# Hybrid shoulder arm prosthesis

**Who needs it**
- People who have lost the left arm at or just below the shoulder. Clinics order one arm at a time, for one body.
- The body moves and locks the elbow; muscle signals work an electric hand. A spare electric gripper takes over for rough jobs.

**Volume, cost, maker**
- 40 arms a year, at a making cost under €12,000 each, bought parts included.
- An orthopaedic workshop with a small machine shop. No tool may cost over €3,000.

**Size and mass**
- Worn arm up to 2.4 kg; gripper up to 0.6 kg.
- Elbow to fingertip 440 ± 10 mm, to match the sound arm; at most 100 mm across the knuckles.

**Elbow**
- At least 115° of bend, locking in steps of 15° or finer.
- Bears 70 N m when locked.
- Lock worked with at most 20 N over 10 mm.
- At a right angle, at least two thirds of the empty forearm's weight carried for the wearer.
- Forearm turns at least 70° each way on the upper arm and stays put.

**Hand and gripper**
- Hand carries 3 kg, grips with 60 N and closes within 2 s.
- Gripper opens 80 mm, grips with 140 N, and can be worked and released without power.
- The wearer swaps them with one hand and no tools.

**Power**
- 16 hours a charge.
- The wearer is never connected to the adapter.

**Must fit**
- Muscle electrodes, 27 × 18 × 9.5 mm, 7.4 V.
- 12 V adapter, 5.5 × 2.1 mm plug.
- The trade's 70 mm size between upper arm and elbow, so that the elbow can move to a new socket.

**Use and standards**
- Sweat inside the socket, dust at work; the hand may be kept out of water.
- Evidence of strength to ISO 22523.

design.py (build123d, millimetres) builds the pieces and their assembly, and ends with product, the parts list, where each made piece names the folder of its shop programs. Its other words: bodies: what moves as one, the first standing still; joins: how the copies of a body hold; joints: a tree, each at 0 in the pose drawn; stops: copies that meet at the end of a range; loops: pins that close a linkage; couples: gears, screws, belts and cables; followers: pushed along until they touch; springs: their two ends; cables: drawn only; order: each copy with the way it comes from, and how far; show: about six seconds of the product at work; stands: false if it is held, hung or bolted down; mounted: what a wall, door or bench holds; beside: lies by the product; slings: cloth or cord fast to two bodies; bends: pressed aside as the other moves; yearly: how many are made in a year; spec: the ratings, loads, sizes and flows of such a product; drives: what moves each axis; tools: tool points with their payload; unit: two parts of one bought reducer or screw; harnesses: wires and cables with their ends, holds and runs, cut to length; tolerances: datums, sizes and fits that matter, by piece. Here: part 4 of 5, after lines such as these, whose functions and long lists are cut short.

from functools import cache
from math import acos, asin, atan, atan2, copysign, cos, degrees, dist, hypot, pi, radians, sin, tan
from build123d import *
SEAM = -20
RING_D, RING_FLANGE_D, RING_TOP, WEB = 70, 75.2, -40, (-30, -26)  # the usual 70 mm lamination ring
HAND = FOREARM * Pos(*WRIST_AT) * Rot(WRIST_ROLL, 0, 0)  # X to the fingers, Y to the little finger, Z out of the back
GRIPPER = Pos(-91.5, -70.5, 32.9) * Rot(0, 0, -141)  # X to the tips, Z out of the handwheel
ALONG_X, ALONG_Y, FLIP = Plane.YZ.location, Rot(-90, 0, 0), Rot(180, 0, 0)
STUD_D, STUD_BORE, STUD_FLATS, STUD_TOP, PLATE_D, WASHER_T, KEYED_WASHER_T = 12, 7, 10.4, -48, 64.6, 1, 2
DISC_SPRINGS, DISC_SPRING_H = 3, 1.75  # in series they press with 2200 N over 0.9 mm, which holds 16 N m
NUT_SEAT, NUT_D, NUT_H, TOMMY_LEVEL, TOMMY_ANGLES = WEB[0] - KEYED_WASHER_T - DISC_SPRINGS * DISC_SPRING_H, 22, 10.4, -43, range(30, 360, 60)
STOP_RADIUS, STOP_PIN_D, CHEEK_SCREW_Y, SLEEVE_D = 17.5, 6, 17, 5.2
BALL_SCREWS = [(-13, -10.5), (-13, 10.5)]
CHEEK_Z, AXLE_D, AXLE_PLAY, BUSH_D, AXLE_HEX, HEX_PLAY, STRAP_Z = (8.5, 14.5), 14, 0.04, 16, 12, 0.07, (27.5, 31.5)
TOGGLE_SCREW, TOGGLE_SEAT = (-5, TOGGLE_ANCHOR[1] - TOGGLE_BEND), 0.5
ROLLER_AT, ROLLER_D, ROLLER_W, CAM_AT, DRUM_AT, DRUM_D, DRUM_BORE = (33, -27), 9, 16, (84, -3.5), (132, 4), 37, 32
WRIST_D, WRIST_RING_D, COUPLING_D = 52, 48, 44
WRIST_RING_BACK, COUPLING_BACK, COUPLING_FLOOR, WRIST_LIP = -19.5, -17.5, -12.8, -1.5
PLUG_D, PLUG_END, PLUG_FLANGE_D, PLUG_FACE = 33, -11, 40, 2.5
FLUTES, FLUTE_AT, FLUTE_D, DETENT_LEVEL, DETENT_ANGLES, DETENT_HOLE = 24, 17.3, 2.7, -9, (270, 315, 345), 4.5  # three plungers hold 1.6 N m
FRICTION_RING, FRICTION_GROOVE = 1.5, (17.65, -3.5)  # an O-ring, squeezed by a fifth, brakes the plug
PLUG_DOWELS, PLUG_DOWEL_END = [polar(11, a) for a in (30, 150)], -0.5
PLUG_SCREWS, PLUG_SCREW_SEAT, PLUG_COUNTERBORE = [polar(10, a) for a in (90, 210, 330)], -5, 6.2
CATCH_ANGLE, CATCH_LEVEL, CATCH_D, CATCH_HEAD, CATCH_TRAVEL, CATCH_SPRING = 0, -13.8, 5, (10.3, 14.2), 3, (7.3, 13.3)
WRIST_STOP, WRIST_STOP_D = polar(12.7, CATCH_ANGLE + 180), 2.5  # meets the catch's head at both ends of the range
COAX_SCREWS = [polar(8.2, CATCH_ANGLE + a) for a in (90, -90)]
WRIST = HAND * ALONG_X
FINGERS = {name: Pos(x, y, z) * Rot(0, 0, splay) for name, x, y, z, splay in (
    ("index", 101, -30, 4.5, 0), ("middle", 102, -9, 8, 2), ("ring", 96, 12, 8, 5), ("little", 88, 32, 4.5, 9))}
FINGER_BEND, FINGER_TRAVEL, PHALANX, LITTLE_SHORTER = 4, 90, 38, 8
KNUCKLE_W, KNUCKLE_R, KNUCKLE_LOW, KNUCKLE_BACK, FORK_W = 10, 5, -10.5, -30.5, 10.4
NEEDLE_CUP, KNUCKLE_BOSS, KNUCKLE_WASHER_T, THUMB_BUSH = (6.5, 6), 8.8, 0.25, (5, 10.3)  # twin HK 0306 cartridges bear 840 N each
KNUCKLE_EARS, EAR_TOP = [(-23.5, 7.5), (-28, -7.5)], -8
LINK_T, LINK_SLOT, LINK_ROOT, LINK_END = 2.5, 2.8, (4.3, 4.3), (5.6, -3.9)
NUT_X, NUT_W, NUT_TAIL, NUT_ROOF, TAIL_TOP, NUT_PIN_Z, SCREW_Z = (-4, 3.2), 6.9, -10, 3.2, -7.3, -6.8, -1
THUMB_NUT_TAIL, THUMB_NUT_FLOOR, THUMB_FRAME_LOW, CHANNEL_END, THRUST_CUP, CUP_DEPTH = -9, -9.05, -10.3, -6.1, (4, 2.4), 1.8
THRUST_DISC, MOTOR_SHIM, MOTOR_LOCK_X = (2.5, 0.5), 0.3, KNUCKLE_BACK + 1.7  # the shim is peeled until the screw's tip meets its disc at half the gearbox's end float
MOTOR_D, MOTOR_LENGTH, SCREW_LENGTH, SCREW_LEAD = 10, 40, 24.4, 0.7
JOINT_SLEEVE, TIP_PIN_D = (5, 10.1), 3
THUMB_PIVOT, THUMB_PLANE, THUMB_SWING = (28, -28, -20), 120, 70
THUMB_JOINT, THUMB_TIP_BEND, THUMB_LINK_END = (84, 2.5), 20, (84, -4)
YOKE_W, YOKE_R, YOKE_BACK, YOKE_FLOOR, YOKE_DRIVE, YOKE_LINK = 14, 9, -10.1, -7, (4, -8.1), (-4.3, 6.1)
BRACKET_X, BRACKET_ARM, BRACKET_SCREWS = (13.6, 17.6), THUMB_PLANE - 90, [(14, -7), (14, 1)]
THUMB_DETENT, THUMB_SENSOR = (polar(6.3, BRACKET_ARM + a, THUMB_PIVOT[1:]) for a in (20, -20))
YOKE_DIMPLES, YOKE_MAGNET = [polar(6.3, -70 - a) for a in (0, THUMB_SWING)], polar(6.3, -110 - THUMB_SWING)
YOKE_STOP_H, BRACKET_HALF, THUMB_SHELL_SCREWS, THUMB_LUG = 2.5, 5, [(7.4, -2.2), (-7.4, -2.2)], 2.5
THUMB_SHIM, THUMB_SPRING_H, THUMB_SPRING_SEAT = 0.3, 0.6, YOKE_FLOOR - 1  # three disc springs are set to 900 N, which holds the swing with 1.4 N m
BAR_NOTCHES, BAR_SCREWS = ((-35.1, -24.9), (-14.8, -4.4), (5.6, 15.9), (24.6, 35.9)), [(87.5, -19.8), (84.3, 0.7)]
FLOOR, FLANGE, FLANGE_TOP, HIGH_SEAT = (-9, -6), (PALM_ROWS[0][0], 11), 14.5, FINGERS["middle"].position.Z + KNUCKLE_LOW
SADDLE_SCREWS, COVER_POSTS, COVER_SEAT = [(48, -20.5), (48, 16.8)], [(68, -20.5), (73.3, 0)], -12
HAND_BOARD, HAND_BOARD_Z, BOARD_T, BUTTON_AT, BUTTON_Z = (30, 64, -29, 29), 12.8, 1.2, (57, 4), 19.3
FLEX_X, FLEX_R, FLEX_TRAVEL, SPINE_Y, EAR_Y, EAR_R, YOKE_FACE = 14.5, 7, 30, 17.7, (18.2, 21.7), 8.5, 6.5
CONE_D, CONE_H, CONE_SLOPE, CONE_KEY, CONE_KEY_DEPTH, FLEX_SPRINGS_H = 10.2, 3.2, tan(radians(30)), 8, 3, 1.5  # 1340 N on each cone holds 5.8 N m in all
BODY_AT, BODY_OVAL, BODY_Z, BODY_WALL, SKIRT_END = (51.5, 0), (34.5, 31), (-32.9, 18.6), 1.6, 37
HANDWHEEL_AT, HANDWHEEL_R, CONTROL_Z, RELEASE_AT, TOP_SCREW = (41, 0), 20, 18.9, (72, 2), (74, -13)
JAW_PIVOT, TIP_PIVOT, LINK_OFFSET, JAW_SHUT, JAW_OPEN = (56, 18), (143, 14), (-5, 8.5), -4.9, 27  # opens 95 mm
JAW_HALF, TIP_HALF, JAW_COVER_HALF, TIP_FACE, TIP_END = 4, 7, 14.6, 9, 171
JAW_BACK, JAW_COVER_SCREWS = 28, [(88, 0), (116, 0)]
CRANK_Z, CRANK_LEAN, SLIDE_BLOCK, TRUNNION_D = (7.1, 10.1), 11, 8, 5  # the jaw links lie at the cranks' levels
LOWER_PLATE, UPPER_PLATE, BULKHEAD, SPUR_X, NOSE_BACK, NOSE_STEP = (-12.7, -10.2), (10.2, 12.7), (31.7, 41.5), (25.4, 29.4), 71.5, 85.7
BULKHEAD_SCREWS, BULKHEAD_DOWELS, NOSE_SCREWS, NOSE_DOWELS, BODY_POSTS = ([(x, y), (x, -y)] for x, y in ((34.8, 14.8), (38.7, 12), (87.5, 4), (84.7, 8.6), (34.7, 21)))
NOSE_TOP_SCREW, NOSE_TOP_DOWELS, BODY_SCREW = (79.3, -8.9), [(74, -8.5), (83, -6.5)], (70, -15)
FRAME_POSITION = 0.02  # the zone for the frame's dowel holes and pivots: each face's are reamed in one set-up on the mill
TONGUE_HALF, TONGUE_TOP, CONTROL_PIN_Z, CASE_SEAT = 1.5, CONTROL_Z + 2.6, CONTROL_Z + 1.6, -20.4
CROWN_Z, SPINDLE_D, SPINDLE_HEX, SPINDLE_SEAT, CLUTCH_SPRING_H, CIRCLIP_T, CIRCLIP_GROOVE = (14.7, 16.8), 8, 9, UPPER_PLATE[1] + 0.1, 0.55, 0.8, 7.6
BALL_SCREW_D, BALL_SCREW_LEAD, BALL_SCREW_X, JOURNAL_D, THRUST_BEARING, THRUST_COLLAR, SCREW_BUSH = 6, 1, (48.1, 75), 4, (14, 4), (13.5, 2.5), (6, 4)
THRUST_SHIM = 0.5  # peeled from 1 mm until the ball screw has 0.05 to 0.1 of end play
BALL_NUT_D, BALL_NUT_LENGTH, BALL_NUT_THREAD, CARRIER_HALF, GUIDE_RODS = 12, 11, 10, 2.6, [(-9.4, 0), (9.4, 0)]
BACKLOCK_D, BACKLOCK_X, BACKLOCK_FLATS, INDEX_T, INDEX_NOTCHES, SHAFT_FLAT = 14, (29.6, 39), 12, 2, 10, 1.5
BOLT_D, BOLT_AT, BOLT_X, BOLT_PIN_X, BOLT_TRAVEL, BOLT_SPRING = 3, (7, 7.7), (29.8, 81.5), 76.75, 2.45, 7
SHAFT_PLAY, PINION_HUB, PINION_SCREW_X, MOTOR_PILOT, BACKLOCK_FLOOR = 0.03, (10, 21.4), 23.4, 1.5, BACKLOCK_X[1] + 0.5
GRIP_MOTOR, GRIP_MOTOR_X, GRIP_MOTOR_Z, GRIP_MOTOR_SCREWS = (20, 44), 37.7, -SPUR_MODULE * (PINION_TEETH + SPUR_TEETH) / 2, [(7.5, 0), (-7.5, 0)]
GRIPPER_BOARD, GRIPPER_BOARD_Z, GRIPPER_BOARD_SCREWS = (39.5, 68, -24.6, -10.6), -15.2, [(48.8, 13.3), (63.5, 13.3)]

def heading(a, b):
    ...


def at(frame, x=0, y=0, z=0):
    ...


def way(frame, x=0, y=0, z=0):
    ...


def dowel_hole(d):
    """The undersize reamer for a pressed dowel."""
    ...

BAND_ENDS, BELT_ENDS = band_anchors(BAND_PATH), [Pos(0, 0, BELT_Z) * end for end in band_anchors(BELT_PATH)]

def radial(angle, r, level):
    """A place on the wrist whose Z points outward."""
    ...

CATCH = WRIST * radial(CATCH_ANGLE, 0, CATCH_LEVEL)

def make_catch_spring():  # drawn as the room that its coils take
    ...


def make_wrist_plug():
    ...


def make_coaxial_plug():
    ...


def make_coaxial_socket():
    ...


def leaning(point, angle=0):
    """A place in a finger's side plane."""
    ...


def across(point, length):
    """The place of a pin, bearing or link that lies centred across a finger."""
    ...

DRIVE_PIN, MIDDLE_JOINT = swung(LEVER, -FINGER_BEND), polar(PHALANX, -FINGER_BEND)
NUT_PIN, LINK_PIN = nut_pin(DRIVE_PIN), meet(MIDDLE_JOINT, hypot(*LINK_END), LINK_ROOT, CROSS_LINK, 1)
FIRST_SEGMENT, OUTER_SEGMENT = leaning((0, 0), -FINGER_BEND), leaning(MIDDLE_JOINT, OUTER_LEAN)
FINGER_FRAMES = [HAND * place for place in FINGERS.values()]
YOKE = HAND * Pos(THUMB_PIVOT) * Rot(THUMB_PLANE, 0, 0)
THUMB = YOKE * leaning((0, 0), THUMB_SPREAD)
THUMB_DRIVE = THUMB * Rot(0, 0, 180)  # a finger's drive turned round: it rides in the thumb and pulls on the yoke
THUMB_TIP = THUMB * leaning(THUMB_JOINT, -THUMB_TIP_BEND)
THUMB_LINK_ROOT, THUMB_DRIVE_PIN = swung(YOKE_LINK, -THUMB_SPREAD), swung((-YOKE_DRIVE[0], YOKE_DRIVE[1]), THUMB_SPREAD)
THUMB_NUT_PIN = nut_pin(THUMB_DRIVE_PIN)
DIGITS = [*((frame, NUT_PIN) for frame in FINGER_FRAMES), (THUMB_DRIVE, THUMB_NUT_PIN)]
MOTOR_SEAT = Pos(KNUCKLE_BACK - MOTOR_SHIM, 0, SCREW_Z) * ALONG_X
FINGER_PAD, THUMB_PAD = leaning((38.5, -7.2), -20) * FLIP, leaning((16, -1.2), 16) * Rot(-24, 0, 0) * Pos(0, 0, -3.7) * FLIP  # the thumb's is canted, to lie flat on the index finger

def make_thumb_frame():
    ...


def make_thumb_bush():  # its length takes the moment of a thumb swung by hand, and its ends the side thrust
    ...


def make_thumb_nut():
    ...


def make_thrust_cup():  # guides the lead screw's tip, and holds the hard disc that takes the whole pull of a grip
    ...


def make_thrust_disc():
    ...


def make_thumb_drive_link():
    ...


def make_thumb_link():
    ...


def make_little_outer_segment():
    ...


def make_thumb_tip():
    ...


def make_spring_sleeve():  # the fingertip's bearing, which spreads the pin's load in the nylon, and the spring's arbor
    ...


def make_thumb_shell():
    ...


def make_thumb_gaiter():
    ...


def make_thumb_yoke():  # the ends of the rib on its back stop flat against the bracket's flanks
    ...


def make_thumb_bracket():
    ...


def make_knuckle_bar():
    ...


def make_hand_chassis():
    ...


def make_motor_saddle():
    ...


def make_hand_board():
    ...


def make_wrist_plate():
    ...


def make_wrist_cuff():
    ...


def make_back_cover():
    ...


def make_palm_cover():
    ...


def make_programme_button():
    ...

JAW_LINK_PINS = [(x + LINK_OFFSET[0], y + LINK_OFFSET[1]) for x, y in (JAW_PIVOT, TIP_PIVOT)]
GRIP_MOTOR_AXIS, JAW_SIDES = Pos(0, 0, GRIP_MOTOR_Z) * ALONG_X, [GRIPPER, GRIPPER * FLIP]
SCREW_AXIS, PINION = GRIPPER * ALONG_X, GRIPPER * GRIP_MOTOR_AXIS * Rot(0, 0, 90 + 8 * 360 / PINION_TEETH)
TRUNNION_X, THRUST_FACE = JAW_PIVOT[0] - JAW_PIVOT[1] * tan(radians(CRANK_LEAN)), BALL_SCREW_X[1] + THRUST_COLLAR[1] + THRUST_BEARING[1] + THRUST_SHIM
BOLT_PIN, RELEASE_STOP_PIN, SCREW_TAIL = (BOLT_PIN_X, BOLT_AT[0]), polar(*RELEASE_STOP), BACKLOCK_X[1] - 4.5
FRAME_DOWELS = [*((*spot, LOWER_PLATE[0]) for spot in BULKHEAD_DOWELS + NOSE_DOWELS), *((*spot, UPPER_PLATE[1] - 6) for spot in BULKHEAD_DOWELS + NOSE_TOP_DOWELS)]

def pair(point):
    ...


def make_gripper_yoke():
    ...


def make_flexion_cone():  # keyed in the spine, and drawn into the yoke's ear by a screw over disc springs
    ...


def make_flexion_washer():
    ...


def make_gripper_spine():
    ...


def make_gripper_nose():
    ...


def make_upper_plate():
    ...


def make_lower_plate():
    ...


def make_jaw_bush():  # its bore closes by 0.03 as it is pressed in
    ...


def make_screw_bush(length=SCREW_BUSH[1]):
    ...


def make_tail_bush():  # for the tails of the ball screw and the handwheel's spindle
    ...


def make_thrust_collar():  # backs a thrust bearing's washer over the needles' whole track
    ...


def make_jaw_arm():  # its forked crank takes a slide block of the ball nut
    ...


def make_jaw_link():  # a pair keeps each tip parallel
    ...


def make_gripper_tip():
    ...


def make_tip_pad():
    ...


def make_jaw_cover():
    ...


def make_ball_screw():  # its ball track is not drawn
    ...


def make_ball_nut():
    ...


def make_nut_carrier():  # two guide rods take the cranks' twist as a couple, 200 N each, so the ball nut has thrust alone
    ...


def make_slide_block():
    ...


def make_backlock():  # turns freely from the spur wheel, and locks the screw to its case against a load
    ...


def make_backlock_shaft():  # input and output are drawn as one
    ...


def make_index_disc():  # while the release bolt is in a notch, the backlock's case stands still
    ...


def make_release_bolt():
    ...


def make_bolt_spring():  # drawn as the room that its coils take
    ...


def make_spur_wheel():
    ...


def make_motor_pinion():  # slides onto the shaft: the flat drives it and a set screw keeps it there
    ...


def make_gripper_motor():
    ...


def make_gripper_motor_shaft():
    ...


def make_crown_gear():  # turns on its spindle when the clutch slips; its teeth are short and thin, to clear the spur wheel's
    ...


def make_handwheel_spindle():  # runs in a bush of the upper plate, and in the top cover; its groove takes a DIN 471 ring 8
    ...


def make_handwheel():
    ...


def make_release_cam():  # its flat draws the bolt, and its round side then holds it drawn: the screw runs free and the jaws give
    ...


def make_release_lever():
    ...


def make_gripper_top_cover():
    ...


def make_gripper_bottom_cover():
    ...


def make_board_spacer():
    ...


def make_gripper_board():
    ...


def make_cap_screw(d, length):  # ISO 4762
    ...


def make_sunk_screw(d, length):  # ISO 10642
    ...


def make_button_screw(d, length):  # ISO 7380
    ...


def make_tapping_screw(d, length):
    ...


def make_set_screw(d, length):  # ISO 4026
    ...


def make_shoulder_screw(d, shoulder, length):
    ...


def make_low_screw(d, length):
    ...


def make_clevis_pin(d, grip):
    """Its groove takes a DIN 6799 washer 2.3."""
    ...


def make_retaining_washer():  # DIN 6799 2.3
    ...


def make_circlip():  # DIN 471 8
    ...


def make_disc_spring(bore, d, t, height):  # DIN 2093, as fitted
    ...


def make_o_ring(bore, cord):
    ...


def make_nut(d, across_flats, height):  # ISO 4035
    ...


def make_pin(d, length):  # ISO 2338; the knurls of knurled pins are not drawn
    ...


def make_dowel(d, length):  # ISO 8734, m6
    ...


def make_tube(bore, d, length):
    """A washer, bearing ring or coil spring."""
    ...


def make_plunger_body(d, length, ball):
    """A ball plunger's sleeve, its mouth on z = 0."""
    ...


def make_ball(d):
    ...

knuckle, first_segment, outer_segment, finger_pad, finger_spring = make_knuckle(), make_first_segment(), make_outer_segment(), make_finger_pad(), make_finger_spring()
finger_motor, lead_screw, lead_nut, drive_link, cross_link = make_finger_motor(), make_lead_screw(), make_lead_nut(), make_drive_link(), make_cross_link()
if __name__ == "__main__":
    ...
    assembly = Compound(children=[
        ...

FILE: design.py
        CATCH * Pos(0, 0, CATCH_SPRING[0]) * make_catch_spring(),  # Catch spring-1
        WRIST * Pos(0, 0, (WRIST_LIP + FRICTION_GROOVE[1]) / 2) * make_o_ring(PLUG_D, FRICTION_RING),  # Wrist O-ring-1
        WRIST * make_coaxial_plug(),  # Coaxial plug-1
        *[WRIST * Pos(*spot, PLUG_END - 0.3) * make_sunk_screw(2, 6) for spot in COAX_SCREWS],  # Contact screw
        *[plug * Pos(*WRIST_STOP, COUPLING_FLOOR + 0.3) * make_dowel(WRIST_STOP_D, 6) for plug in (WRIST, GRIPPER * ALONG_X)],  # Wrist stop pin
        WRIST * make_wrist_plug(),  # Wrist plug-1
        WRIST * make_coaxial_socket(),  # Coaxial socket-1
        *[WRIST * Pos(*spot, PLUG_SCREW_SEAT) * FLIP * make_cap_screw(3, 16) for spot in PLUG_SCREWS],  # Hand plug screw
        WRIST * Pos(0, 0, PLUG_FACE) * make_wrist_plate(),  # Wrist plate-1
        *[WRIST * Pos(*spot, PLUG_DOWEL_END) * make_dowel(3, 10) for spot in PLUG_DOWELS],  # Hand plug dowel
        HAND * make_wrist_cuff(),  # Wrist cuff-1
        HAND * make_hand_chassis(),  # Hand chassis-1
        HAND * make_knuckle_bar(),  # Knuckle bar-1
        *[HAND * Pos(*spot, FLOOR[0]) * FLIP * make_sunk_screw(2, 10) for spot in BAR_SCREWS],  # Bar screw
        HAND * make_motor_saddle(),  # Motor saddle-1
        HAND * Pos(0, 0, HAND_BOARD_Z) * make_hand_board(),  # Hand board-1
        *[HAND * Pos(*spot, HAND_BOARD_Z + BOARD_T) * make_cap_screw(2, 22) for spot in SADDLE_SCREWS],  # Saddle screw
        HAND * make_back_cover(),  # Back cover-1
        HAND * make_palm_cover(),  # Palm cover-1
        HAND * Pos(0, 0, BUTTON_Z) * make_programme_button(),  # Programme button-1
        *[HAND * Pos(*spot, COVER_SEAT) * FLIP * make_tapping_screw(2.2, 16) for spot in COVER_POSTS],  # Palm screw
        *[frame * knuckle for frame in FINGER_FRAMES],  # Knuckle
        *[frame * Pos(*ear, EAR_TOP) * make_cap_screw(2, 6) for frame in FINGER_FRAMES for ear in KNUCKLE_EARS],  # Knuckle screw
        *[frame * side * ALONG_Y * make_tube(3.02, *NEEDLE_CUP) for frame in FINGER_FRAMES for side in (Location(), FLIP)],  # Knuckle bearing
        *[frame * side * Pos(0, NEEDLE_CUP[1] + 0.05) * ALONG_Y * make_tube(3.1, 9, KNUCKLE_WASHER_T) for frame in FINGER_FRAMES for side in (Location(), FLIP)],  # Knuckle washer
        THUMB_DRIVE * across((0, 0), THUMB_BUSH[1]) * make_thumb_bush(),  # Thumb bush-1
        *[frame * MOTOR_SEAT * make_tube(6.1, MOTOR_D, MOTOR_SHIM) for frame, _ in DIGITS],  # Motor shim
        *[frame * Pos(MOTOR_LOCK_X, 0, KNUCKLE_R) * make_set_screw(2, 3) for frame, _ in DIGITS],  # Motor set screw
        *[frame * MOTOR_SEAT * finger_motor for frame, _ in DIGITS],  # Finger motor
        *[frame * MOTOR_SEAT * lead_screw for frame, _ in DIGITS],  # Lead screw
        *[frame * Pos(CHANNEL_END, 0, SCREW_Z) * ALONG_X * make_thrust_cup() for frame, _ in DIGITS],  # Thrust cup
        *[frame * Pos(CHANNEL_END, 0, SCREW_Z) * ALONG_X * Pos(0, 0, CUP_DEPTH - THRUST_DISC[1]) * make_thrust_disc() for frame, _ in DIGITS],  # Thrust disc
        *[frame * Pos(NUT_PIN[0], 0, 0) * lead_nut for frame in FINGER_FRAMES],  # Lead nut
        THUMB_DRIVE * Pos(THUMB_NUT_PIN[0], 0, 0) * make_thumb_nut(),  # Thumb nut-1
        *[frame * across(pin, 6) * make_pin(2, 6) for frame, pin in DIGITS],  # Nut pin
        *[frame * leaning(NUT_PIN, heading(NUT_PIN, DRIVE_PIN)) * across((0, 0), LINK_T) * drive_link for frame in FINGER_FRAMES],  # Drive link
        *[frame * leaning(LINK_ROOT, heading(LINK_ROOT, LINK_PIN)) * across((0, 0), LINK_T) * cross_link for frame in FINGER_FRAMES],  # Cross link
        *[frame * FIRST_SEGMENT * first_segment for frame in FINGER_FRAMES],  # First segment
        *[frame * OUTER_SEGMENT * outer_segment for frame in FINGER_FRAMES[:3]],  # Outer segment
        FINGER_FRAMES[3] * OUTER_SEGMENT * make_little_outer_segment(),  # Little outer segment-1
        *[frame * OUTER_SEGMENT * FINGER_PAD * finger_pad for frame in FINGER_FRAMES[:3]],  # Finger pad
        FINGER_FRAMES[3] * OUTER_SEGMENT * Pos(-LITTLE_SHORTER, 0, 0) * FINGER_PAD * finger_pad,  # Finger pad-4
        THUMB_TIP * THUMB_PAD * finger_pad,  # Finger pad-5
        *[frame * leaning(MIDDLE_JOINT) * finger_spring for frame in FINGER_FRAMES],  # Finger spring
        *[frame * across(MIDDLE_JOINT, JOINT_SLEEVE[1]) * make_spring_sleeve() for frame in FINGER_FRAMES],  # Spring sleeve
        *[frame * across((0, 0), 15.8) * make_pin(3, 15.8) for frame in FINGER_FRAMES],  # Knuckle pin
        *[frame * across(DRIVE_PIN, 16) * make_dowel(2.5, 16) for frame in FINGER_FRAMES],  # Drive pin
        *[frame * across(MIDDLE_JOINT, 14) * make_dowel(2.5, 14) for frame in FINGER_FRAMES],  # Joint pin
        THUMB * across(THUMB_JOINT, 14) * make_pin(2.5, 14),  # Thumb joint pin-1
        YOKE * across(YOKE_DRIVE, 14) * make_dowel(2.5, 14),  # Thumb drive pin-1
        *[frame * across(LINK_ROOT, 10) * make_pin(2, 10) for frame in FINGER_FRAMES],  # Link pin
        *[frame * across(LINK_PIN, 10) * make_pin(TIP_PIN_D, 10) for frame in FINGER_FRAMES],  # Tip link pin
        THUMB * across(THUMB_LINK_END, 10) * make_pin(2, 10),  # Thumb tip pin-1
        HAND * make_thumb_bracket(),  # Thumb bracket-1
        *[HAND * Pos(*spot, HIGH_SEAT) * make_cap_screw(2.5, 12) for spot in BRACKET_SCREWS],  # Bracket screw
        HAND * Pos(BRACKET_X[1], *THUMB_DETENT) * ALONG_X * FLIP * make_plunger_body(3, 4, 2),  # Thumb plunger-1
        HAND * Pos(BRACKET_X[1] - 0.3, *THUMB_DETENT) * make_ball(2),  # Thumb plunger ball-1
        HAND * Pos(BRACKET_X[0], *THUMB_SENSOR) * ALONG_X * make_pin(3, 4),  # Thumb sensor-1
        YOKE * make_thumb_yoke(),  # Thumb yoke-1
        YOKE * Pos(YOKE_BACK - THUMB_SHIM, 0, 0) * ALONG_X * make_tube(5.1, 10, THUMB_SHIM),  # Thumb shim-1
        *[YOKE * Pos(THUMB_SPRING_SEAT + 0.5 * k, 0, 0) * ALONG_X * make_disc_spring(5.2, 10, 0.5, THUMB_SPRING_H) for k in range(3)],  # Thumb disc spring
        YOKE * Pos(YOKE_FLOOR + THUMB_SPRING_H, 0, 0) * ALONG_X * make_shoulder_screw(4, 4, 6),  # Thumb pivot-1
        HAND * Pos(BRACKET_X[0], *THUMB_PIVOT[1:]) * ALONG_X * FLIP * make_nut(4, 7, 2.2),  # Thumb lock nut-1
        YOKE * Pos(YOKE_BACK, *YOKE_MAGNET) * ALONG_X * make_pin(3, 1),  # Thumb magnet-1
        YOKE * across((0, 0), 13.8) * make_pin(3, 13.8),  # Thumb pin-1
        YOKE * across(YOKE_LINK, 14) * make_pin(2, 14),  # Thumb link pin-1
        THUMB_DRIVE * make_thumb_frame(),  # Thumb frame-1
        THUMB_DRIVE * leaning(THUMB_NUT_PIN, heading(THUMB_NUT_PIN, THUMB_DRIVE_PIN)) * across((0, 0), LINK_T) * make_thumb_drive_link(),  # Thumb drive link-1
        THUMB * across((0, 0), LINK_T) * make_thumb_link(),  # Thumb link-1
        THUMB * make_thumb_shell(),  # Thumb shell-1
        *[THUMB_DRIVE * Pos(KNUCKLE_BACK + THUMB_LUG, *spot) * ALONG_X * make_tapping_screw(2.2, 9.5) for spot in THUMB_SHELL_SCREWS],  # Thumb shell screw
        THUMB * make_thumb_gaiter(),  # Thumb gaiter-1
        THUMB_TIP * make_thumb_tip(),  # Thumb tip-1
        GRIPPER * ALONG_X * make_wrist_plug(),  # Wrist plug-2
        GRIPPER * ALONG_X * make_coaxial_socket(),  # Coaxial socket-2
        *[GRIPPER * ALONG_X * Pos(*spot, PLUG_SCREW_SEAT) * FLIP * make_cap_screw(3, 12) for spot in PLUG_SCREWS],  # Gripper plug screw
        GRIPPER * make_gripper_yoke(),  # Gripper yoke-1
        *[SCREW_AXIS * Pos(*spot, PLUG_DOWEL_END) * make_dowel(3, 6) for spot in PLUG_DOWELS],  # Gripper plug dowel
        GRIPPER * Pos(YOKE_FACE - 3, 0) * ALONG_X * make_tube(2.8, SLEEVE_D, 6),  # Cable sleeve-2
        *[side * Pos(FLEX_X, EAR_Y[1] + FLEX_SPRINGS_H) * ALONG_Y * make_low_screw(6, 16) for side in JAW_SIDES],  # Flexion screw
        *[side * Pos(FLEX_X, EAR_Y[1] + 0.7 * k) * ALONG_Y * make_disc_spring(6.2, 12.5, 0.7, FLEX_SPRINGS_H - 0.7) for side in JAW_SIDES for k in range(2)],  # Flexion spring
        *[side * Pos(FLEX_X, EAR_Y[0]) * ALONG_Y * make_flexion_cone() for side in JAW_SIDES],  # Flexion cone
        *[side * Pos(FLEX_X, SPINE_Y) * ALONG_Y * make_flexion_washer() for side in JAW_SIDES],  # Flexion washer
        GRIPPER * make_gripper_spine(),  # Gripper spine-1
        GRIPPER * make_gripper_nose(),  # Gripper nose-1
        GRIPPER * Pos(0, 0, LOWER_PLATE[0]) * make_lower_plate(),  # Lower plate-1
        GRIPPER * Pos(0, 0, UPPER_PLATE[0]) * make_upper_plate(),  # Upper plate-1
        *[GRIPPER * Pos(spot) * make_dowel(3, 6) for spot in FRAME_DOWELS],  # Frame dowel
        *[GRIPPER * Pos(*spot, LOWER_PLATE[0]) * FLIP * make_button_screw(3, 8) for spot in BULKHEAD_SCREWS + NOSE_SCREWS],  # Plate screw
        *[GRIPPER * Pos(*spot, UPPER_PLATE[1]) * make_button_screw(3, 8) for spot in (*BULKHEAD_SCREWS, NOSE_TOP_SCREW)],  # Plate screw
        *[GRIPPER * Pos(*spot, z) * make_jaw_bush() for z in (LOWER_PLATE[0], UPPER_PLATE[0]) for spot in pair(JAW_PIVOT)],  # Jaw bush
        GRIPPER * GRIP_MOTOR_AXIS * Pos(0, 0, GRIP_MOTOR_X) * make_gripper_motor(),  # Gripper motor-1
        *[GRIPPER * GRIP_MOTOR_AXIS * Pos(*spot, BULKHEAD[0]) * FLIP * make_sunk_screw(2, 10) for spot in GRIP_MOTOR_SCREWS],  # Motor screw
        PINION * Pos(0, 0, GRIP_MOTOR_X) * make_gripper_motor_shaft(),  # Gripper motor shaft-1
        PINION * make_motor_pinion(),  # Motor pinion-1
        PINION * radial(0, SHAFT_FLAT + 3, PINION_SCREW_X) * make_set_screw(2.5, 3),  # Pinion set screw-1
        SCREW_AXIS * make_spur_wheel(),  # Spur wheel-1
        SCREW_AXIS * make_backlock(),  # Backlock-1
        SCREW_AXIS * make_backlock_shaft(),  # Backlock shaft-1
        SCREW_AXIS * Pos(0, 0, BACKLOCK_X[0]) * make_index_disc(),  # Index disc-1
        SCREW_AXIS * make_ball_screw(),  # Ball screw-1
        *[SCREW_AXIS * Pos(0, 0, x) * make_tube(JOURNAL_D + 0.04, *THRUST_BEARING) for x in (BULKHEAD[1], THRUST_FACE - THRUST_SHIM - THRUST_BEARING[1])],  # Thrust bearing
        SCREW_AXIS * Pos(0, 0, THRUST_FACE - THRUST_SHIM) * make_tube(JOURNAL_D + 0.1, THRUST_BEARING[0], THRUST_SHIM),  # Thrust shim-1
        *[SCREW_AXIS * Pos(0, 0, x) * make_thrust_collar() for x in (BALL_SCREW_X[0] - THRUST_COLLAR[1], BALL_SCREW_X[1])],  # Thrust collar
        SCREW_AXIS * Pos(0, 0, BACKLOCK_FLOOR) * make_tail_bush(),  # Tail bush-1
        GRIPPER * Pos(*HANDWHEEL_AT, SPINDLE_SEAT) * FLIP * make_tail_bush(),  # Tail bush-2
        SCREW_AXIS * Pos(0, 0, THRUST_FACE) * make_screw_bush(),  # Screw bush-1
        SCREW_AXIS * Pos(0, 0, TRUNNION_X) * make_ball_nut(),  # Ball nut-1
        GRIPPER * Pos(TRUNNION_X, 0) * make_nut_carrier(),  # Nut carrier-1
        *[side * Pos(TRUNNION_X, 0) * Rot(0, 0, -CRANK_LEAN) * FLIP * make_slide_block() for side in JAW_SIDES],  # Slide block
        *[SCREW_AXIS * Pos(*spot, BACKLOCK_X[1] - 0.5) * make_dowel(3, 40) for spot in GUIDE_RODS],  # Guide rod
        *[GRIPPER * Pos(*spot, -13) * make_pin(6, 26) for spot in pair(JAW_PIVOT)],  # Jaw shaft
        *[side * make_jaw_arm() for side in JAW_SIDES],  # Jaw arm
        *[side * make_jaw_cover() for side in JAW_SIDES],  # Jaw cover
        *[side * Pos(x, JAW_BACK + 2) * ALONG_Y * make_cap_screw(2.5, 6) for side in JAW_SIDES for x, _ in JAW_COVER_SCREWS],  # Jaw cover screw
        *[side * make_gripper_tip() for side in JAW_SIDES],  # Gripper tip
        *[side * Pos(TIP_END - 11, TIP_FACE) * ALONG_Y * FLIP * make_tip_pad() for side in JAW_SIDES],  # Tip pad
        *[side * Pos(*TIP_PIVOT, -7) * make_pin(4, 14) for side in JAW_SIDES],  # Tip pin
        *[side * Pos(*JAW_LINK_PINS[0], z) * Rot(0, 0, heading(*JAW_LINK_PINS)) * make_jaw_link() for side in JAW_SIDES for z in (CRANK_Z[0], -CRANK_Z[1])],  # Jaw link
        *[side * Pos(*JAW_LINK_PINS[0], -13) * make_dowel(3, 26) for side in JAW_SIDES],  # Jaw link pin
        *[side * Pos(*JAW_LINK_PINS[0], -TIP_HALF) * make_tube(3.2, 5, 2 * TIP_HALF) for side in JAW_SIDES],  # Link spacer
        *[side * Pos(*JAW_LINK_PINS[1], -CRANK_Z[1]) * make_clevis_pin(3, 2 * CRANK_Z[1]) for side in JAW_SIDES],  # Clevis pin
        *[side * Pos(*JAW_LINK_PINS[1], CRANK_Z[1] + 0.03) * make_retaining_washer() for side in JAW_SIDES],  # Retaining washer
        GRIPPER * Pos(HANDWHEEL_AT) * make_crown_gear(),  # Crown gear-1
        GRIPPER * Pos(*HANDWHEEL_AT, CONTROL_Z) * make_handwheel(),  # Handwheel-1
        GRIPPER * Pos(HANDWHEEL_AT) * make_handwheel_spindle(),  # Handwheel spindle-1
        GRIPPER * Pos(*HANDWHEEL_AT, CROWN_Z[0]) * FLIP * make_disc_spring(8.2, 16, 0.4, CLUTCH_SPRING_H),  # Clutch spring-1
        GRIPPER * Pos(*HANDWHEEL_AT, CROWN_Z[0] - CLUTCH_SPRING_H) * FLIP * make_circlip(),  # Clutch circlip-1
        GRIPPER * Pos(RELEASE_AT) * make_release_cam(),  # Release cam-1
        SCREW_AXIS * Pos(BOLT_AT) * make_release_bolt(),  # Release bolt-1
        GRIPPER * Pos(*BOLT_PIN, BOLT_AT[1] - 1.2) * make_dowel(1.5, 8),  # Bolt pin-1
        SCREW_AXIS * Pos(*BOLT_AT, BOLT_X[1]) * make_bolt_spring(),  # Bolt spring-1
        GRIPPER * Pos(RELEASE_AT) * Pos(*RELEASE_STOP_PIN, UPPER_PLATE[0] + 0.4) * make_dowel(2, 5),  # Release stop pin-1
        GRIPPER * make_release_lever(),  # Release lever-1
        GRIPPER * Pos(RELEASE_AT) * Pos(TONGUE_HALF + 2.5, 0, CONTROL_PIN_Z) * ALONG_X * make_set_screw(2, 2.5),  # Lever set screw-1
        GRIPPER * Pos(0, 0, GRIPPER_BOARD_Z) * FLIP * make_gripper_board(),  # Gripper board-1
        *[GRIPPER * Pos(*spot, GRIPPER_BOARD_Z) * make_board_spacer() for spot in GRIPPER_BOARD_SCREWS],  # Board spacer
        *[GRIPPER * Pos(*spot, GRIPPER_BOARD_Z - BOARD_T) * FLIP * make_cap_screw(2, 6) for spot in GRIPPER_BOARD_SCREWS],  # Gripper board screw
        GRIPPER * make_gripper_top_cover(),  # Gripper top cover-1
        GRIPPER * make_gripper_bottom_cover(),  # Gripper bottom cover-1
        *[GRIPPER * Pos(*spot, CASE_SEAT) * FLIP * make_tapping_screw(2.9, 16) for spot in BODY_POSTS],  # Case screw
        GRIPPER * Pos(*BODY_SCREW, CASE_SEAT) * FLIP * make_cap_screw(2.5, 10),  # Front case screw-1
        GRIPPER * Pos(*TOP_SCREW, BODY_Z[1]) * make_button_screw(2.5, 8),  # Top case screw-1
    ])


# ================================================================ product
def copies(name, *numbers):
    """copies("Pin", 3): the first three; copies("Pin", 4, 6): the fourth to the sixth."""
    first, last = numbers if len(numbers) == 2 else (1, numbers[0])
    return [f"{name}-{k}" for k in range(first, last + 1)]


def made(material, finish, *names, **more):
    return {name: {"folder": name.lower().replace(" ", "_"), "material": material, "finish": finish, **more} for name in names}


def dowel(size):
    return {"bought": f"hardened dowel pin ISO 8734 {size}", "material": "hardened shaft steel", "finish": "steel"}


def knurled_pin(size):
    return {"bought": f"end-knurled pin {size}, case-hardened and plated", "material": "case-hardening steel 16MnCr5", "finish": "zinc steel"}


def thread(d, start, end, pitch=None, male=False):
    return {"male": male, "d": d, "pitch": pitch or {2: 0.4, 2.5: 0.45, 3: 0.5, 4: 0.7, 5: 0.8}[d], "from": list(start), "to": list(end)}


def placed(spots, d, z):
    """Upright reamed holes that are held to the frame's position tolerance."""
    return [{"at": [x + d / 2, y, z], "size": "H7", "position": FRAME_POSITION} for x, y in spots]


def joint(name, on, moves, frame, point, axis, kind="hinge", **more):
    return {"name": name, "type": kind, "on": on, "moves": moves, "at": at(frame, *point), "axis": way(frame, *axis), **more}


def loop(first, second, frame, point, axis):
    return {"between": [first, second], "at": at(frame, *point), "axis": way(frame, *axis)}


def put(names, frame=None, side=None, travel=40, **more):
    step = {"put": [names] if isinstance(names, str) else names, **more}
    return {**step, "from": way(frame, *side), "travel": travel} if side else step


def group(name, *steps):
    return {"group": name, "steps": list(steps)}


def joined(how, host, *others):
    return [[other, host, how] for other in others]


def side_point(point):
    return (point[0], 0, point[1])


PX, NX, PY, NY, PZ, NZ, ORIGIN = (1, 0, 0), (-1, 0, 0), (0, 1, 0), (0, -1, 0), (0, 0, 1), (0, 0, -1), (0, 0, 0)
GLOSS_BLACK, MATT_BLACK, SLATE, LIGHT_GREY, BEIGE = "#17181c paint", "#25282e plastic", "#3f4852 plastic", "#8794a0 plastic", "#ecd3bd fabric"
ALUMINIUM, STRONG_ALUMINIUM, STAINLESS, BRONZE = "aluminium 6061-T6", "aluminium 7075-T6", "stainless steel 304", "phosphor bronze"
SPRING_STAINLESS, TOUGH_STEEL = "stainless spring steel 301", "alloy steel 42CrMo4"
JAWS, JAW_LINKS = [(1, "jaw"), (2, "second jaw")], [("link", sum(CRANK_Z) / 2), ("twin link", -sum(CRANK_Z) / 2)]
DETENTS = [(k + 1, WRIST * radial(angle, FLUTE_AT, DETENT_LEVEL)) for k, angle in enumerate(DETENT_ANGLES)]
FINGER_DRIVE = "coreless DC gear motor 10 mm, 7.4 V 3 W, 25:1 planetary gearbox, encoder and M4 lead screw"
NUTS = dict(enumerate([*copies("Lead nut", 4), "Thumb nut-1"], 1))
DRIVE_FITTINGS = ("Thrust cup", "Thrust disc", "Motor shim", "Motor set screw")
FINGER_LIST = [(k + 1, name, frame, "Little outer segment-1" if name == "little" else f"Outer segment-{k + 1}") for k, (name, frame) in enumerate(zip(FINGERS, FINGER_FRAMES))]


def drive_steps(k, frame, link, open_side):
    """Thrust cup, nut and motor go into a knuckle or the thumb frame."""
    return [group(f"cup {k}", put(f"Thrust cup-{k}"), put(f"Thrust disc-{k}", frame, NX, 5)), put(f"@cup {k}", frame, NX, 30),
            group(f"nut {k}", put(NUTS[k]), put(link, frame, NZ, 15), put(f"Nut pin-{k}", frame, PY, 12)), put(f"@nut {k}", frame, open_side, 25),
            put(f"Motor shim-{k}", frame, NX, 5), put([f"Finger motor-{k}", f"Lead screw-{k}"], frame, NX, 30), put(f"Motor set screw-{k}", frame, PZ, 10)]


def finger_steps(k, name, frame, outer):
    sides = ((2 * k - 1, PY), (2 * k, NY))
    return [group(name, put(f"Knuckle-{k}"), *(put(f"Knuckle bearing-{n}", frame, side, 12) for n, side in sides), *drive_steps(k, frame, f"Drive link-{k}", NZ),
                  put(f"Cross link-{k}", frame, PZ, 30), put(f"Link pin-{k}", frame, PY, 20), *(put(f"Knuckle washer-{n}", frame, side, 5) for n, side in sides),
                  put(f"First segment-{k}", frame * FIRST_SEGMENT, PZ, 30), put([f"Knuckle pin-{k}", f"Drive pin-{k}"], frame, PY, 22),
                  group(f"tip {k}", put(outer), put(f"Finger spring-{k}", frame * OUTER_SEGMENT, NX, 20), put(f"Spring sleeve-{k}", frame, PY, 15)),
                  put(f"@tip {k}", frame * OUTER_SEGMENT, (0.87, 0, 0.5), 30),
                  put([f"Joint pin-{k}", f"Tip link pin-{k}"], frame, PY, 22), put(f"Finger pad-{k}", frame * OUTER_SEGMENT * FINGER_PAD, PZ, 10)),
            put(f"@{name}", HAND, PZ, 80), put(copies("Knuckle screw", 2 * k - 1, 2 * k), HAND, PZ)]


THREADS = {
    "Anchor post": [thread(4, ORIGIN, (0, 0, -7))],
    "Elbow plate": [thread(STUD_D, (0, 0, STUD_TOP), (0, 0, WEB[0] - 1), 1, male=True)],
    "Turntable nut": [thread(STUD_D, (0, 0, NUT_SEAT), (0, 0, NUT_SEAT - NUT_H), 1), thread(3, *((d / 2, 0, TOMMY_LEVEL - 2) for d in (NUT_D, STUD_D)))],
    "Nut brake screw": [thread(3, ORIGIN, (0, 0, -5), male=True)],
    "Elbow cheek": [*(thread(4, (SEAM, y, 3), (SEAM + 9, y, 3)) for y in (CHEEK_SCREW_Y, -CHEEK_SCREW_Y)), *(thread(3, (*spot, 0), (*spot, 6)) for spot in BALL_SCREWS),
                    thread(2, (*TOGGLE_SCREW, 6 - TOGGLE_SEAT), (*TOGGLE_SCREW, 0))],
    "Elbow axle": [thread(5, (0, 0, side * STRAP_Z[1]), (0, 0, side * (STRAP_Z[1] - 11))) for side in (1, -1)],
    "Spring drum": [thread(2.5, *(at(Pos(*DRUM_AT).inverse() * BELT_ENDS[1], 0, 0, z) for z in (-1, -3.5)))],
    "Wrist plunger": [thread(4, ORIGIN, (0, 0, 9), male=True)],
    "Wrist coupling": [*(thread(4, *(at(radial(angle, d / 2, DETENT_LEVEL)) for d in (COUPLING_D, PLUG_D))) for angle in DETENT_ANGLES),
                       *(thread(2, (*spot, COUPLING_BACK), (*spot, COUPLING_FLOOR)) for spot in COAX_SCREWS)],
    **{name: [thread(6, (KNUCKLE_BACK, 0, SCREW_Z), (end, 0, SCREW_Z), 0.5), thread(2, *((MOTOR_LOCK_X, 0, z) for z in (KNUCKLE_R, SCREW_Z + 3)))]
       for name, end in (("Knuckle", -27), ("Thumb frame", -24))},
    "Motor set screw": [thread(2, ORIGIN, (0, 0, -3), male=True)],
    **{name: [thread(4, *((x, 0, SCREW_Z) for x in reversed(NUT_X)))] for name in ("Lead nut", "Thumb nut")},
    "Finger motor": [thread(6, ORIGIN, (0, 0, 3.2), 0.5, male=True)],
    "Lead screw": [thread(4, (0, 0, 3.25), (0, 0, SCREW_LENGTH), male=True)],
    "Thumb pivot": [thread(4, (0, 0, -4), (0, 0, -10), male=True)],
    "Thumb bracket": [thread(4, (BRACKET_X[1], *THUMB_PIVOT[1:]), (BRACKET_X[0], *THUMB_PIVOT[1:])),
                      *(thread(2.5, (*spot, FLOOR[0]), (*spot, FLOOR[0] - 6)) for spot in BRACKET_SCREWS)],
    "Knuckle bar": [thread(2, (*spot, HIGH_SEAT), (*spot, HIGH_SEAT + 5)) for spot in BAR_SCREWS],
    "Hand chassis": [*(thread(3, (FLANGE[0], *spot), (FLANGE[1] + 1.2, *spot)) for spot in PLUG_SCREWS),
                     *(thread(2, (*spot, FLOOR[1]), (*spot, FLOOR[0])) for spot in SADDLE_SCREWS),
                     *(thread(2, at(place, *ear, KNUCKLE_LOW), (*at(place, *ear)[:2], FLOOR[0])) for place in FINGERS.values() for ear in KNUCKLE_EARS)],
    "Gripper yoke": [thread(3, (PLUG_FACE, *spot), (YOKE_FACE, *spot)) for spot in PLUG_SCREWS],
    "Flexion screw": [thread(6, ORIGIN, (0, 0, -16), 1, male=True)],
    "Gripper spine": [*(thread(6, (FLEX_X, side * (SPINE_Y - CONE_KEY_DEPTH), 0), (FLEX_X, side * 7.3, 0), 1) for side in (1, -1)),
                      *(thread(3, (*spot, z), (*spot, z + depth)) for spot in BULKHEAD_SCREWS for z, depth in ((UPPER_PLATE[0], -6.5), (LOWER_PLATE[1], 6.5)))],
    "Gripper nose": [thread(3, (*NOSE_TOP_SCREW, UPPER_PLATE[0]), (*NOSE_TOP_SCREW, UPPER_PLATE[0] - 6.5)),
                     *(thread(3, (*spot, LOWER_PLATE[1]), (*spot, LOWER_PLATE[1] + 6.5)) for spot in NOSE_SCREWS)],
    "Ball nut": [thread(BALL_NUT_THREAD, (0, 0, CARRIER_HALF), (0, 0, 0.5 - CARRIER_HALF), 1, male=True)],
    "Nut carrier": [thread(BALL_NUT_THREAD, (CARRIER_HALF, 0, 0), (-CARRIER_HALF, 0, 0), 1)],
    "Upper plate": [thread(2.5, (*TOP_SCREW, LINK_T), (*TOP_SCREW, 0))],
    "Lower plate": [thread(d, (*spot, 0), (*spot, LINK_T)) for d, spots in ((2, GRIPPER_BOARD_SCREWS), (2.5, [BODY_SCREW])) for spot in spots],
    "Jaw arm": [thread(2.5, (x, JAW_BACK, 0), (x, JAW_BACK - 5, 0)) for x, _ in JAW_COVER_SCREWS],
    "Gripper motor": [thread(2, (*spot, 0), (*spot, 5)) for spot in GRIP_MOTOR_SCREWS],
    "Motor pinion": [thread(2.5, *((r, 0, PINION_SCREW_X) for r in (PINION_HUB[0] / 2, SHAFT_FLAT)))],
    "Release lever": [thread(2, *((RELEASE_AT[0] + x, RELEASE_AT[1], CONTROL_PIN_Z) for x in (4, TONGUE_HALF)))],
}

TOLERANCES = {
    **{name: {"datums": [[BULKHEAD[1] - 2, SPINE_Y - 2, z], *([*spot, LINK_T / 2] for spot in BULKHEAD_DOWELS)],
              "features": [hole for spots, d in ((BULKHEAD_DOWELS + dowels, 3.03), (pair(JAW_PIVOT), 8), (pair(JAW_LINK_PINS[0]), pin_hole)) for hole in placed(spots, d, LINK_T / 2)]}
       for name, z, dowels, pin_hole in (("Upper plate", 0, NOSE_TOP_DOWELS, 3.03), ("Lower plate", LINK_T, NOSE_DOWELS, dowel_hole(3)))},
    **{name: {"features": [*placed(upper, dowel_hole(3), UPPER_PLATE[0] - 2), *placed(lower, dowel_hole(3), LOWER_PLATE[1] + 2)]}
       for name, upper, lower in (("Gripper spine", BULKHEAD_DOWELS, BULKHEAD_DOWELS), ("Gripper nose", NOSE_TOP_DOWELS, NOSE_DOWELS))},
}

PIECES = {
    **made("PA12", GLOSS_BLACK, "Shoulder shell", "Service hatch"),
    **made("silicone", "#e8c6a6 rubber", "Liner"),
    **made("fabric", BEIGE, "Chest band", "Neck strap", "Cap strap", "Buckle tab", "Adjusting strap"),
    **made("foam", BEIGE, "Underarm pad"),
    **made("FR4", "green", "Supply board"),
    "Electrode": {"bought": "active myoelectric electrode 27 x 18 x 9.5, 50 Hz, 7.4 V", "finish": "grey plastic", "grams": 4.5},
    "Buckle": {"bought": "quick-release buckle with ladder-lock adjuster, for 20 mm webbing", "material": "acetal (POM)", "finish": "black plastic"},
    "Anchor post": {"bought": "binding post M4, barrel 5 x 8.4, head 12", "material": STAINLESS, "finish": "stainless steel"},
    "Anchor screw": {"bought": "ISO7380 M4x8", "finish": "stainless steel"},
    "Anchor washer": {"bought": "large washer ISO 7093 M4", "material": STAINLESS, "finish": "stainless steel"},
    "Battery": {"bought": "lithium-ion battery pack 2S, 7.4 V 2200 mAh, with built-in protection board, and a 10k thermistor on two leads of its own", "finish": "blue plastic", "grams": 92},
    "Power switch": {"bought": "double-pole changeover rocker switch 21 x 15, on-on, 6 A, snap-in", "finish": "black plastic", "grams": 5},
    **{name: {"bought": size} for name, size in {
        "Hatch insert": "INSERT M3x4", "Hatch screw": "ISO7380 M3x6", "Charging socket": "JACK 5.5x2.1", "Charging socket nut": "ISO4035 M8x1",
        "Supply board insert": "INSERT M2x3", "Supply board screw": "ISO4762 M2x4"}.items()},
    **made(ALUMINIUM, "dark grey anodised aluminium", "Lamination ring"),
    **made(ALUMINIUM, "black anodised aluminium", "Axle cap"),
    **made(STRONG_ALUMINIUM, "black anodised aluminium", "Elbow plate", "Forearm strap"),
    **made(STRONG_ALUMINIUM, "aluminium", "Elbow cheek"),
    **made(STRONG_ALUMINIUM, "dark grey anodised aluminium", "Spring drum"),
    **made("acetal (POM)", "white plastic", "Lower friction washer", "Drum lid"),
    **made(BRONZE, "bronze", "Upper friction washer", "Axle bush", "Band roller", "Balance worm wheel", "Arbor bush", "Worm bush"),
    **made(TOUGH_STEEL, "blackened steel", "Elbow axle", "Lock wheel", "Lock pawl"),
    **made("stainless steel 303", "stainless steel", "Cord eyelet", "Turntable nut", "Spring arbor", "Balance worm"),
    **made("spring steel", "steel", "Lock spring"),
    **made(SPRING_STAINLESS, "stainless steel", "Toggle wire", flexible=True),
    **made("PA12", "#2c2d32 paint", "Forearm shell", "Cassette"),
    **made("PA12", MATT_BLACK, "Ball cover", "Ball lid", "Twin cam", "Thumbwheel"),
    **made("PA12", "#30333f plastic", "Scoop cover"),
    **made("fabric", "white fabric", "Elbow band", "Spring belt"),
    "Elbow bumper": {"bought": "rubber sleeve 5.8 x 10 x 12, 90 Shore A", "material": "rubber NBR", "finish": "black rubber"},
    "Cable sleeve": {"bought": "rubber cable sleeve 2.8 x 5.2 x 6", "material": "rubber NBR", "finish": "black rubber"},
    "Disc spring": {"bought": "disc spring DIN 2093 A 25", "material": "spring steel", "finish": "blackened steel"},
    "Nut brake screw": {"bought": "nylon-tipped set screw M3 x 5", "material": STAINLESS, "finish": "stainless steel"},
    "Spiral spring": {"bought": "spiral power spring 0.6 x 16 x 540, 1.4 N m", "material": "spring steel", "finish": "steel", "flexible": True},
    "Elbow cover screw": {"bought": "ISO10642 M3x16", "finish": "blackened steel"},
    "Axle screw": {"bought": "ISO10642 M5x16", "finish": "blackened steel"},
    "Turntable stop pin": dowel("6 x 10"), "Bumper pin": dowel("6 x 28"), "Wheel pin": dowel("5 x 24"), "Arbor pin": dowel("2.5 x 12"),
    "Worm washer": {"bought": "shim washer DIN 988 5 x 10 x 0.5", "material": "spring steel", "finish": "steel"},
    "Roller pin": knurled_pin("3 x 35"), "Cam pin": knurled_pin("5 x 35"), "Thumbwheel pin": knurled_pin("2 x 24"),
    **{name: {"bought": size} for name, size in {
        "Toggle screw": "ISO4762 M2x6", "Scoop screw": "TAPPING 2.2x6.5", "Band washer": "ISO7089 M3",
        "Cheek screw": "ISO10642 M4x12", "Cassette screw": "TAPPING 2.9x9.5",
        "Pawl pin": "ISO2338 6x28", "Band insert": "INSERT M3x4", "Band screw": "ISO7380 M3x5", "Drum screw": "ISO7380 M2.5x4", "Drum washer": "ISO7089 M2.5"}.items()},
    **made(ALUMINIUM, "black anodised aluminium", "Wrist ring"),
    **made(STRONG_ALUMINIUM, "dark grey anodised aluminium", "Wrist coupling"),
    **made(STRONG_ALUMINIUM, "aluminium", "Wrist plate", "Hand chassis", "Knuckle bar", "Knuckle", "Thumb frame", "Thumb yoke"),
    **made(TOUGH_STEEL, "blackened steel", "Thumb bracket"),
    **made("stainless steel 303", "stainless steel", "Wrist plug", "Catch button"),
    **made(TOUGH_STEEL, "blackened steel", "Wrist catch"),
    **made("spring steel", "steel", "Catch spring"),
    **made("stainless steel 316", GLOSS_BLACK, "First segment"),
    **made(STAINLESS, "stainless steel", "Drive link", "Cross link", "Thumb drive link"),
    **made(SPRING_STAINLESS, "stainless steel", "Thumb link"),
    **made(BRONZE, "bronze", "Lead nut", "Thumb nut", "Thrust cup", "Thumb bush", "Spring sleeve"),
    **made("spring steel", "steel", "Thrust disc"),
    **made("PA12", GLOSS_BLACK, "Outer segment", "Little outer segment", "Thumb shell", "Thumb tip"),
    **made("PA12", "#3a434d paint", "Back cover"),
    **made("PA12", MATT_BLACK, "Palm cover", "Wrist cuff", "Motor saddle"),
    **made("rubber", "black rubber", "Finger pad", "Programme button", "Thumb gaiter"),
    **made("FR4", "green", "Hand board"),
    "Coaxial plug": {"bought": "four-band coaxial slip ring plug for prosthetic wrists, 5 A, with front flange and 4-pole socket", "finish": "black plastic", "grams": 4},
    "Coaxial socket": {"bought": "four-band coaxial slip ring socket for prosthetic wrists, 5 A", "finish": "black plastic", "grams": 3},
    **{name: {"bought": "spring ball plunger M4 x 9, 22 N, with thread-locking patch", "finish": "stainless steel", "material": STAINLESS} for name in ("Wrist plunger", "Wrist plunger ball")},
    **{name: {"bought": "spring ball plunger 3 x 4, press fit, 3.5 N", "finish": "stainless steel", "material": STAINLESS} for name in ("Thumb plunger", "Thumb plunger ball")},
    "Finger motor": {"bought": FINGER_DRIVE, "finish": "steel", "grams": 18},
    "Lead screw": {"bought": FINGER_DRIVE, "finish": "steel", "grams": 2.5},
    "Finger spring": {"bought": "torsion spring 0.6 x 6.9, 6 coils, fitted with 85 degrees of preload (16 N mm)", "material": "spring steel", "finish": "zinc steel", "flexible": True, "grams": 0.3},
    "Knuckle bearing": {"bought": "drawn-cup needle bearing HK 0306, 3 x 6.5 x 6, 840 N static", "finish": "steel", "grams": 1},
    "Knuckle washer": {"bought": "PTFE washer 3.1 x 9 x 0.25", "material": "PTFE", "finish": "black plastic"},
    **{name: {"bought": f"hardened needle roller DIN 5402 3 x {length}", "material": "hardened shaft steel", "finish": "steel"} for name, length in (("Knuckle pin", 15.8), ("Thumb pin", 13.8))},
    "Motor shim": {"bought": "laminated shim washer 6.1 x 10 x 0.6, peeled in steps of 0.025", "material": STAINLESS, "finish": "stainless steel"},
    "Motor set screw": {"bought": "brass-tipped set screw M2 x 3", "material": STAINLESS, "finish": "stainless steel"},
    "Thumb sensor": {"bought": "two-wire magnetic proximity sensor 3 x 4", "finish": "black plastic", "grams": 0.2},
    "Thumb pivot": {"bought": "low-head shoulder screw 5 x 4, M4 x 6", "finish": "stainless steel", "grams": 1.6},
    "Thumb shim": {"bought": "shim washer DIN 988 5 x 10 x 0.3", "material": "spring steel", "finish": "steel"},
    "Thumb disc spring": {"bought": "disc spring DIN 2093 A 10", "material": "spring steel", "finish": "blackened steel"},
    "Wrist stop pin": dowel("2.5 x 6"), "Drive pin": dowel("2.5 x 16"), "Thumb drive pin": dowel("2.5 x 14"), "Joint pin": dowel("2.5 x 14"), "Hand plug dowel": dowel("3 x 10"),
    "Tip link pin": knurled_pin("3 x 10"), "Thumb tip pin": knurled_pin("2 x 10"), "Thumb joint pin": knurled_pin("2.5 x 14"),
    **{name: {"bought": size} for name, size in {
        "Thumb magnet": "MAGNET 3x1", "Wrist O-ring": "ORING 33x1.5",
        "Contact screw": "ISO10642 M2x6",
        "Link pin": "ISO2338 2x10", "Nut pin": "ISO2338 2x6", "Thumb link pin": "ISO2338 2x14",
        "Thumb lock nut": "ISO4035 M4", "Thumb shell screw": "TAPPING 2.2x9.5", "Hand plug screw": "ISO4762 M3x16", "Saddle screw": "ISO4762 M2x22",
        "Knuckle screw": "ISO4762 M2x6", "Bar screw": "ISO10642 M2x10", "Bracket screw": "ISO4762 M2.5x12", "Palm screw": "TAPPING 2.2x16"}.items()},
    **made(STRONG_ALUMINIUM, "dark grey anodised aluminium", "Gripper yoke", "Gripper spine", "Upper plate", "Lower plate"),
    **made(STRONG_ALUMINIUM, "aluminium", "Gripper nose", "Jaw arm", "Jaw link"),
    **made(TOUGH_STEEL, "steel", "Nut carrier", "Release cam", "Motor pinion", "Thrust collar"),
    **made(BRONZE, "bronze", "Spur wheel", "Slide block", "Jaw bush", "Screw bush", "Tail bush", "Flexion cone", "Flexion washer"),
    **made("stainless steel 303", "stainless steel", "Gripper tip", "Release bolt", "Handwheel spindle"),
    **made(STAINLESS, "stainless steel", "Index disc"),
    **made("spring steel", "steel", "Bolt spring"),
    **made("rubber", "grey rubber", "Tip pad"),
    **made("PA12", SLATE, "Jaw cover", "Gripper top cover", "Gripper bottom cover"),
    **made("PA12", LIGHT_GREY, "Handwheel"),
    **made(BRONZE, "bronze", "Crown gear"),
    **made(STRONG_ALUMINIUM, "grey anodised aluminium", "Release lever"),
    **made("FR4", "green", "Gripper board"),
    **{name: {"bought": "coreless DC gear motor 20 x 44, 7.4 V 8 W, 5.4:1 planetary gearbox, 4 mm D-shaft", "finish": "steel", "grams": grams}
       for name, grams in (("Gripper motor", 62), ("Gripper motor shaft", 2))},
    **{name: {"bought": "miniature ball screw 6 x 1 with turned ends, nut 12 x 11 with M10 x 1 nose, 2.2 kN static", "material": "hardened shaft steel", "finish": "steel"}
       for name in ("Ball screw", "Ball nut")},
    **{name: {"bought": "two-way roller backlock (torque diode) 14 x 9.4, 0.5 N m, 4 mm D-shaft and D-bore", "material": "hardened shaft steel", "finish": "steel"}
       for name in ("Backlock", "Backlock shaft")},
    "Thrust bearing": {"bought": "needle thrust bearing AXK 0414 with two washers AS 0414", "finish": "steel", "grams": 2.7},
    "Thrust shim": {"bought": "laminated shim washer 4.1 x 14 x 1, peeled in steps of 0.05", "material": STAINLESS, "finish": "stainless steel"},
    "Flexion screw": {"bought": "ultra-low-head socket screw M6 x 16, with thread-locking patch", "material": STAINLESS, "finish": "stainless steel"},
    "Flexion spring": {"bought": "disc spring DIN 2093 A 12.5", "material": "spring steel", "finish": "blackened steel"},
    "Clevis pin": {"bought": "grooved clevis pin 3 x 22", "material": TOUGH_STEEL, "finish": "zinc steel"},
    "Retaining washer": {"bought": "E-clip DIN 6799 2.3", "material": "spring steel", "finish": "blackened steel", "flexible": True},
    "Top case screw": {"bought": "ISO7380 M2.5x8", "finish": "stainless steel"},
    "Jaw link pin": dowel("3 x 26"), "Guide rod": dowel("3 x 40"), "Frame dowel": dowel("3 x 6"), "Gripper plug dowel": dowel("3 x 6"),
    "Release stop pin": dowel("2 x 5"), "Bolt pin": dowel("1.5 x 8"),
    "Clutch spring": {"bought": "disc spring DIN 2093 C 16", "material": "spring steel", "finish": "blackened steel"},
    "Clutch circlip": {"bought": "circlip DIN 471 8 x 0.8", "material": "spring steel", "finish": "blackened steel", "flexible": True},
    "Board spacer": {"bought": "nylon spacer 2.2 x 4 x 2.5", "material": "PA6", "finish": "white plastic"},
    "Link spacer": {"bought": "nylon spacer 3.2 x 5 x 14", "material": "PA6", "finish": "black plastic"},
    **{name: {"bought": size} for name, size in {
        "Gripper plug screw": "ISO4762 M3x12", "Plate screw": "ISO7380 M3x8", "Motor screw": "ISO10642 M2x10",
        "Jaw cover screw": "ISO4762 M2.5x6", "Jaw shaft": "ISO2338 6x26", "Tip pin": "ISO2338 4x14",
        "Lever set screw": "ISO4026 M2x2.5", "Pinion set screw": "ISO4026 M2.5x3", "Gripper board screw": "ISO4762 M2x6", "Case screw": "TAPPING 2.9x16", "Front case screw": "ISO4762 M2.5x10"}.items()},
}

BODIES = {
    "socket": [],
    "elbow": ["Elbow plate-1", "Upper friction washer-1", *copies("Disc spring", DISC_SPRINGS), "Turntable nut-1", "Nut brake screw-1", "Turntable stop pin-1", *copies("Cheek screw", 4),
              *copies("Elbow cheek", 2), *copies("Axle bush", 2), "Cable sleeve-1", "Pawl pin-1", "Lock spring-1", "Toggle wire-1", "Toggle screw-1", "Bumper pin-1", "Elbow bumper-1",
              "Ball cover-1", "Ball lid-1", *copies("Elbow cover screw", 4), "Cord eyelet-1", "Band insert-1", "Band washer-1", "Band screw-1"],
    "pawl": ["Lock pawl-1"],
    "forearm": ["Forearm shell-1", "Elbow axle-1", "Lock wheel-1", "Wheel pin-1", *copies("Forearm strap", 2), "Scoop cover-1", *copies("Axle cap", 2),
                "Wrist ring-1", "Wrist coupling-1", *copies("Wrist plunger", 3), "Wrist O-ring-1", "Coaxial plug-1",
                *copies("Contact screw", 2), "Catch spring-1", *copies("Scoop screw", 2),
                *copies("Axle screw", 2), "Cassette-1", *copies("Cassette screw", 2), "Roller pin-1", "Cam pin-1", "Arbor bush-1", "Worm bush-1",
                "Elbow band-1", "Spring belt-1"],
    "roller": ["Band roller-1"],
    "cam": ["Twin cam-1", *copies("Band insert", 2, 3), *copies("Band washer", 2, 3), *copies("Band screw", 2, 3)],
    "drum": ["Spring drum-1", "Drum lid-1", "Drum washer-1", "Drum screw-1"],
    "arbor": ["Spring arbor-1", "Balance worm wheel-1", "Arbor pin-1", "Spiral spring-1"],
    "thumbwheel": ["Balance worm-1", "Thumbwheel-1", "Thumbwheel pin-1", "Worm washer-1"],
    **{f"wrist detent {k}": [f"Wrist plunger ball-{k}"] for k, _ in DETENTS},
    "wrist catch": ["Wrist catch-1", "Catch button-1"],
    "hand": ["Wrist plug-1", "Wrist stop pin-1", "Coaxial socket-1", *copies("Hand plug screw", 3), *copies("Hand plug dowel", 2), "Wrist plate-1", "Wrist cuff-1", "Hand chassis-1", "Motor saddle-1",
             "Hand board-1", *copies("Saddle screw", 2), "Back cover-1", "Palm cover-1", "Programme button-1", *copies("Palm screw", 2),
             "Knuckle bar-1", *copies("Bar screw", 2), *copies("Knuckle", 4), *copies("Knuckle screw", 8), *copies("Knuckle bearing", 8), *copies("Finger motor", 4), *copies("Link pin", 4),
             "Thumb bracket-1", *copies("Bracket screw", 2), "Thumb plunger-1", "Thumb sensor-1", "Thumb shim-1", *copies("Thumb disc spring", 3), "Thumb pivot-1",
             "Thumb lock nut-1", *(copy for name in DRIVE_FITTINGS for copy in copies(name, 4))],
    **{body: members for k, name, _, outer in FINGER_LIST for body, members in {
        name: [f"First segment-{k}", f"Knuckle pin-{k}", f"Drive pin-{k}", f"Joint pin-{k}", f"Finger spring-{k}", *copies("Knuckle washer", 2 * k - 1, 2 * k)],
        f"{name} tip": [outer, f"Finger pad-{k}", f"Tip link pin-{k}", f"Spring sleeve-{k}"], f"{name} cross link": [f"Cross link-{k}"],
        f"{name} drive link": [f"Drive link-{k}"], f"{name} nut": [f"Lead nut-{k}", f"Nut pin-{k}"], f"{name} screw": [f"Lead screw-{k}"]}.items()},
    "thumb detent": ["Thumb plunger ball-1"],
    "thumb yoke": ["Thumb yoke-1", "Thumb magnet-1", "Thumb pin-1", "Thumb link pin-1", "Thumb drive pin-1"],
    "thumb": ["Thumb frame-1", "Thumb bush-1", "Finger motor-5", *(f"{name}-5" for name in DRIVE_FITTINGS),
              "Thumb shell-1", *copies("Thumb shell screw", 2), "Thumb gaiter-1", "Thumb joint pin-1"],
    "thumb tip": ["Thumb tip-1", "Finger pad-5", "Thumb tip pin-1"], "thumb link": ["Thumb link-1"],
    "thumb drive link": ["Thumb drive link-1"], "thumb nut": ["Thumb nut-1", "Nut pin-5"], "thumb screw": ["Lead screw-5"],
    "gripper plug": ["Gripper yoke-1", "Cable sleeve-2", "Wrist plug-2", "Wrist stop pin-2", "Coaxial socket-2", *copies("Gripper plug screw", 3), *copies("Gripper plug dowel", 2)],
    **{body: members for k, name in JAWS for body, members in {
        name: [f"Jaw arm-{k}", f"Jaw shaft-{k}", f"Jaw cover-{k}", *copies("Jaw cover screw", 2 * k - 1, 2 * k)], f"{name} block": [f"Slide block-{k}"],
        f"{name} tip": [f"Gripper tip-{k}", f"Tip pad-{k}", f"Tip pin-{k}", f"Clevis pin-{k}", f"Retaining washer-{k}"],
        f"{name} link": [f"Jaw link-{2 * k - 1}"], f"{name} twin link": [f"Jaw link-{2 * k}"]}.items()},
    "ball nut": ["Ball nut-1", "Nut carrier-1"],
    "ball screw": ["Ball screw-1", "Backlock shaft-1", "Spur wheel-1", *copies("Thrust collar", 2)],
    "backlock": ["Backlock-1", "Index disc-1"],
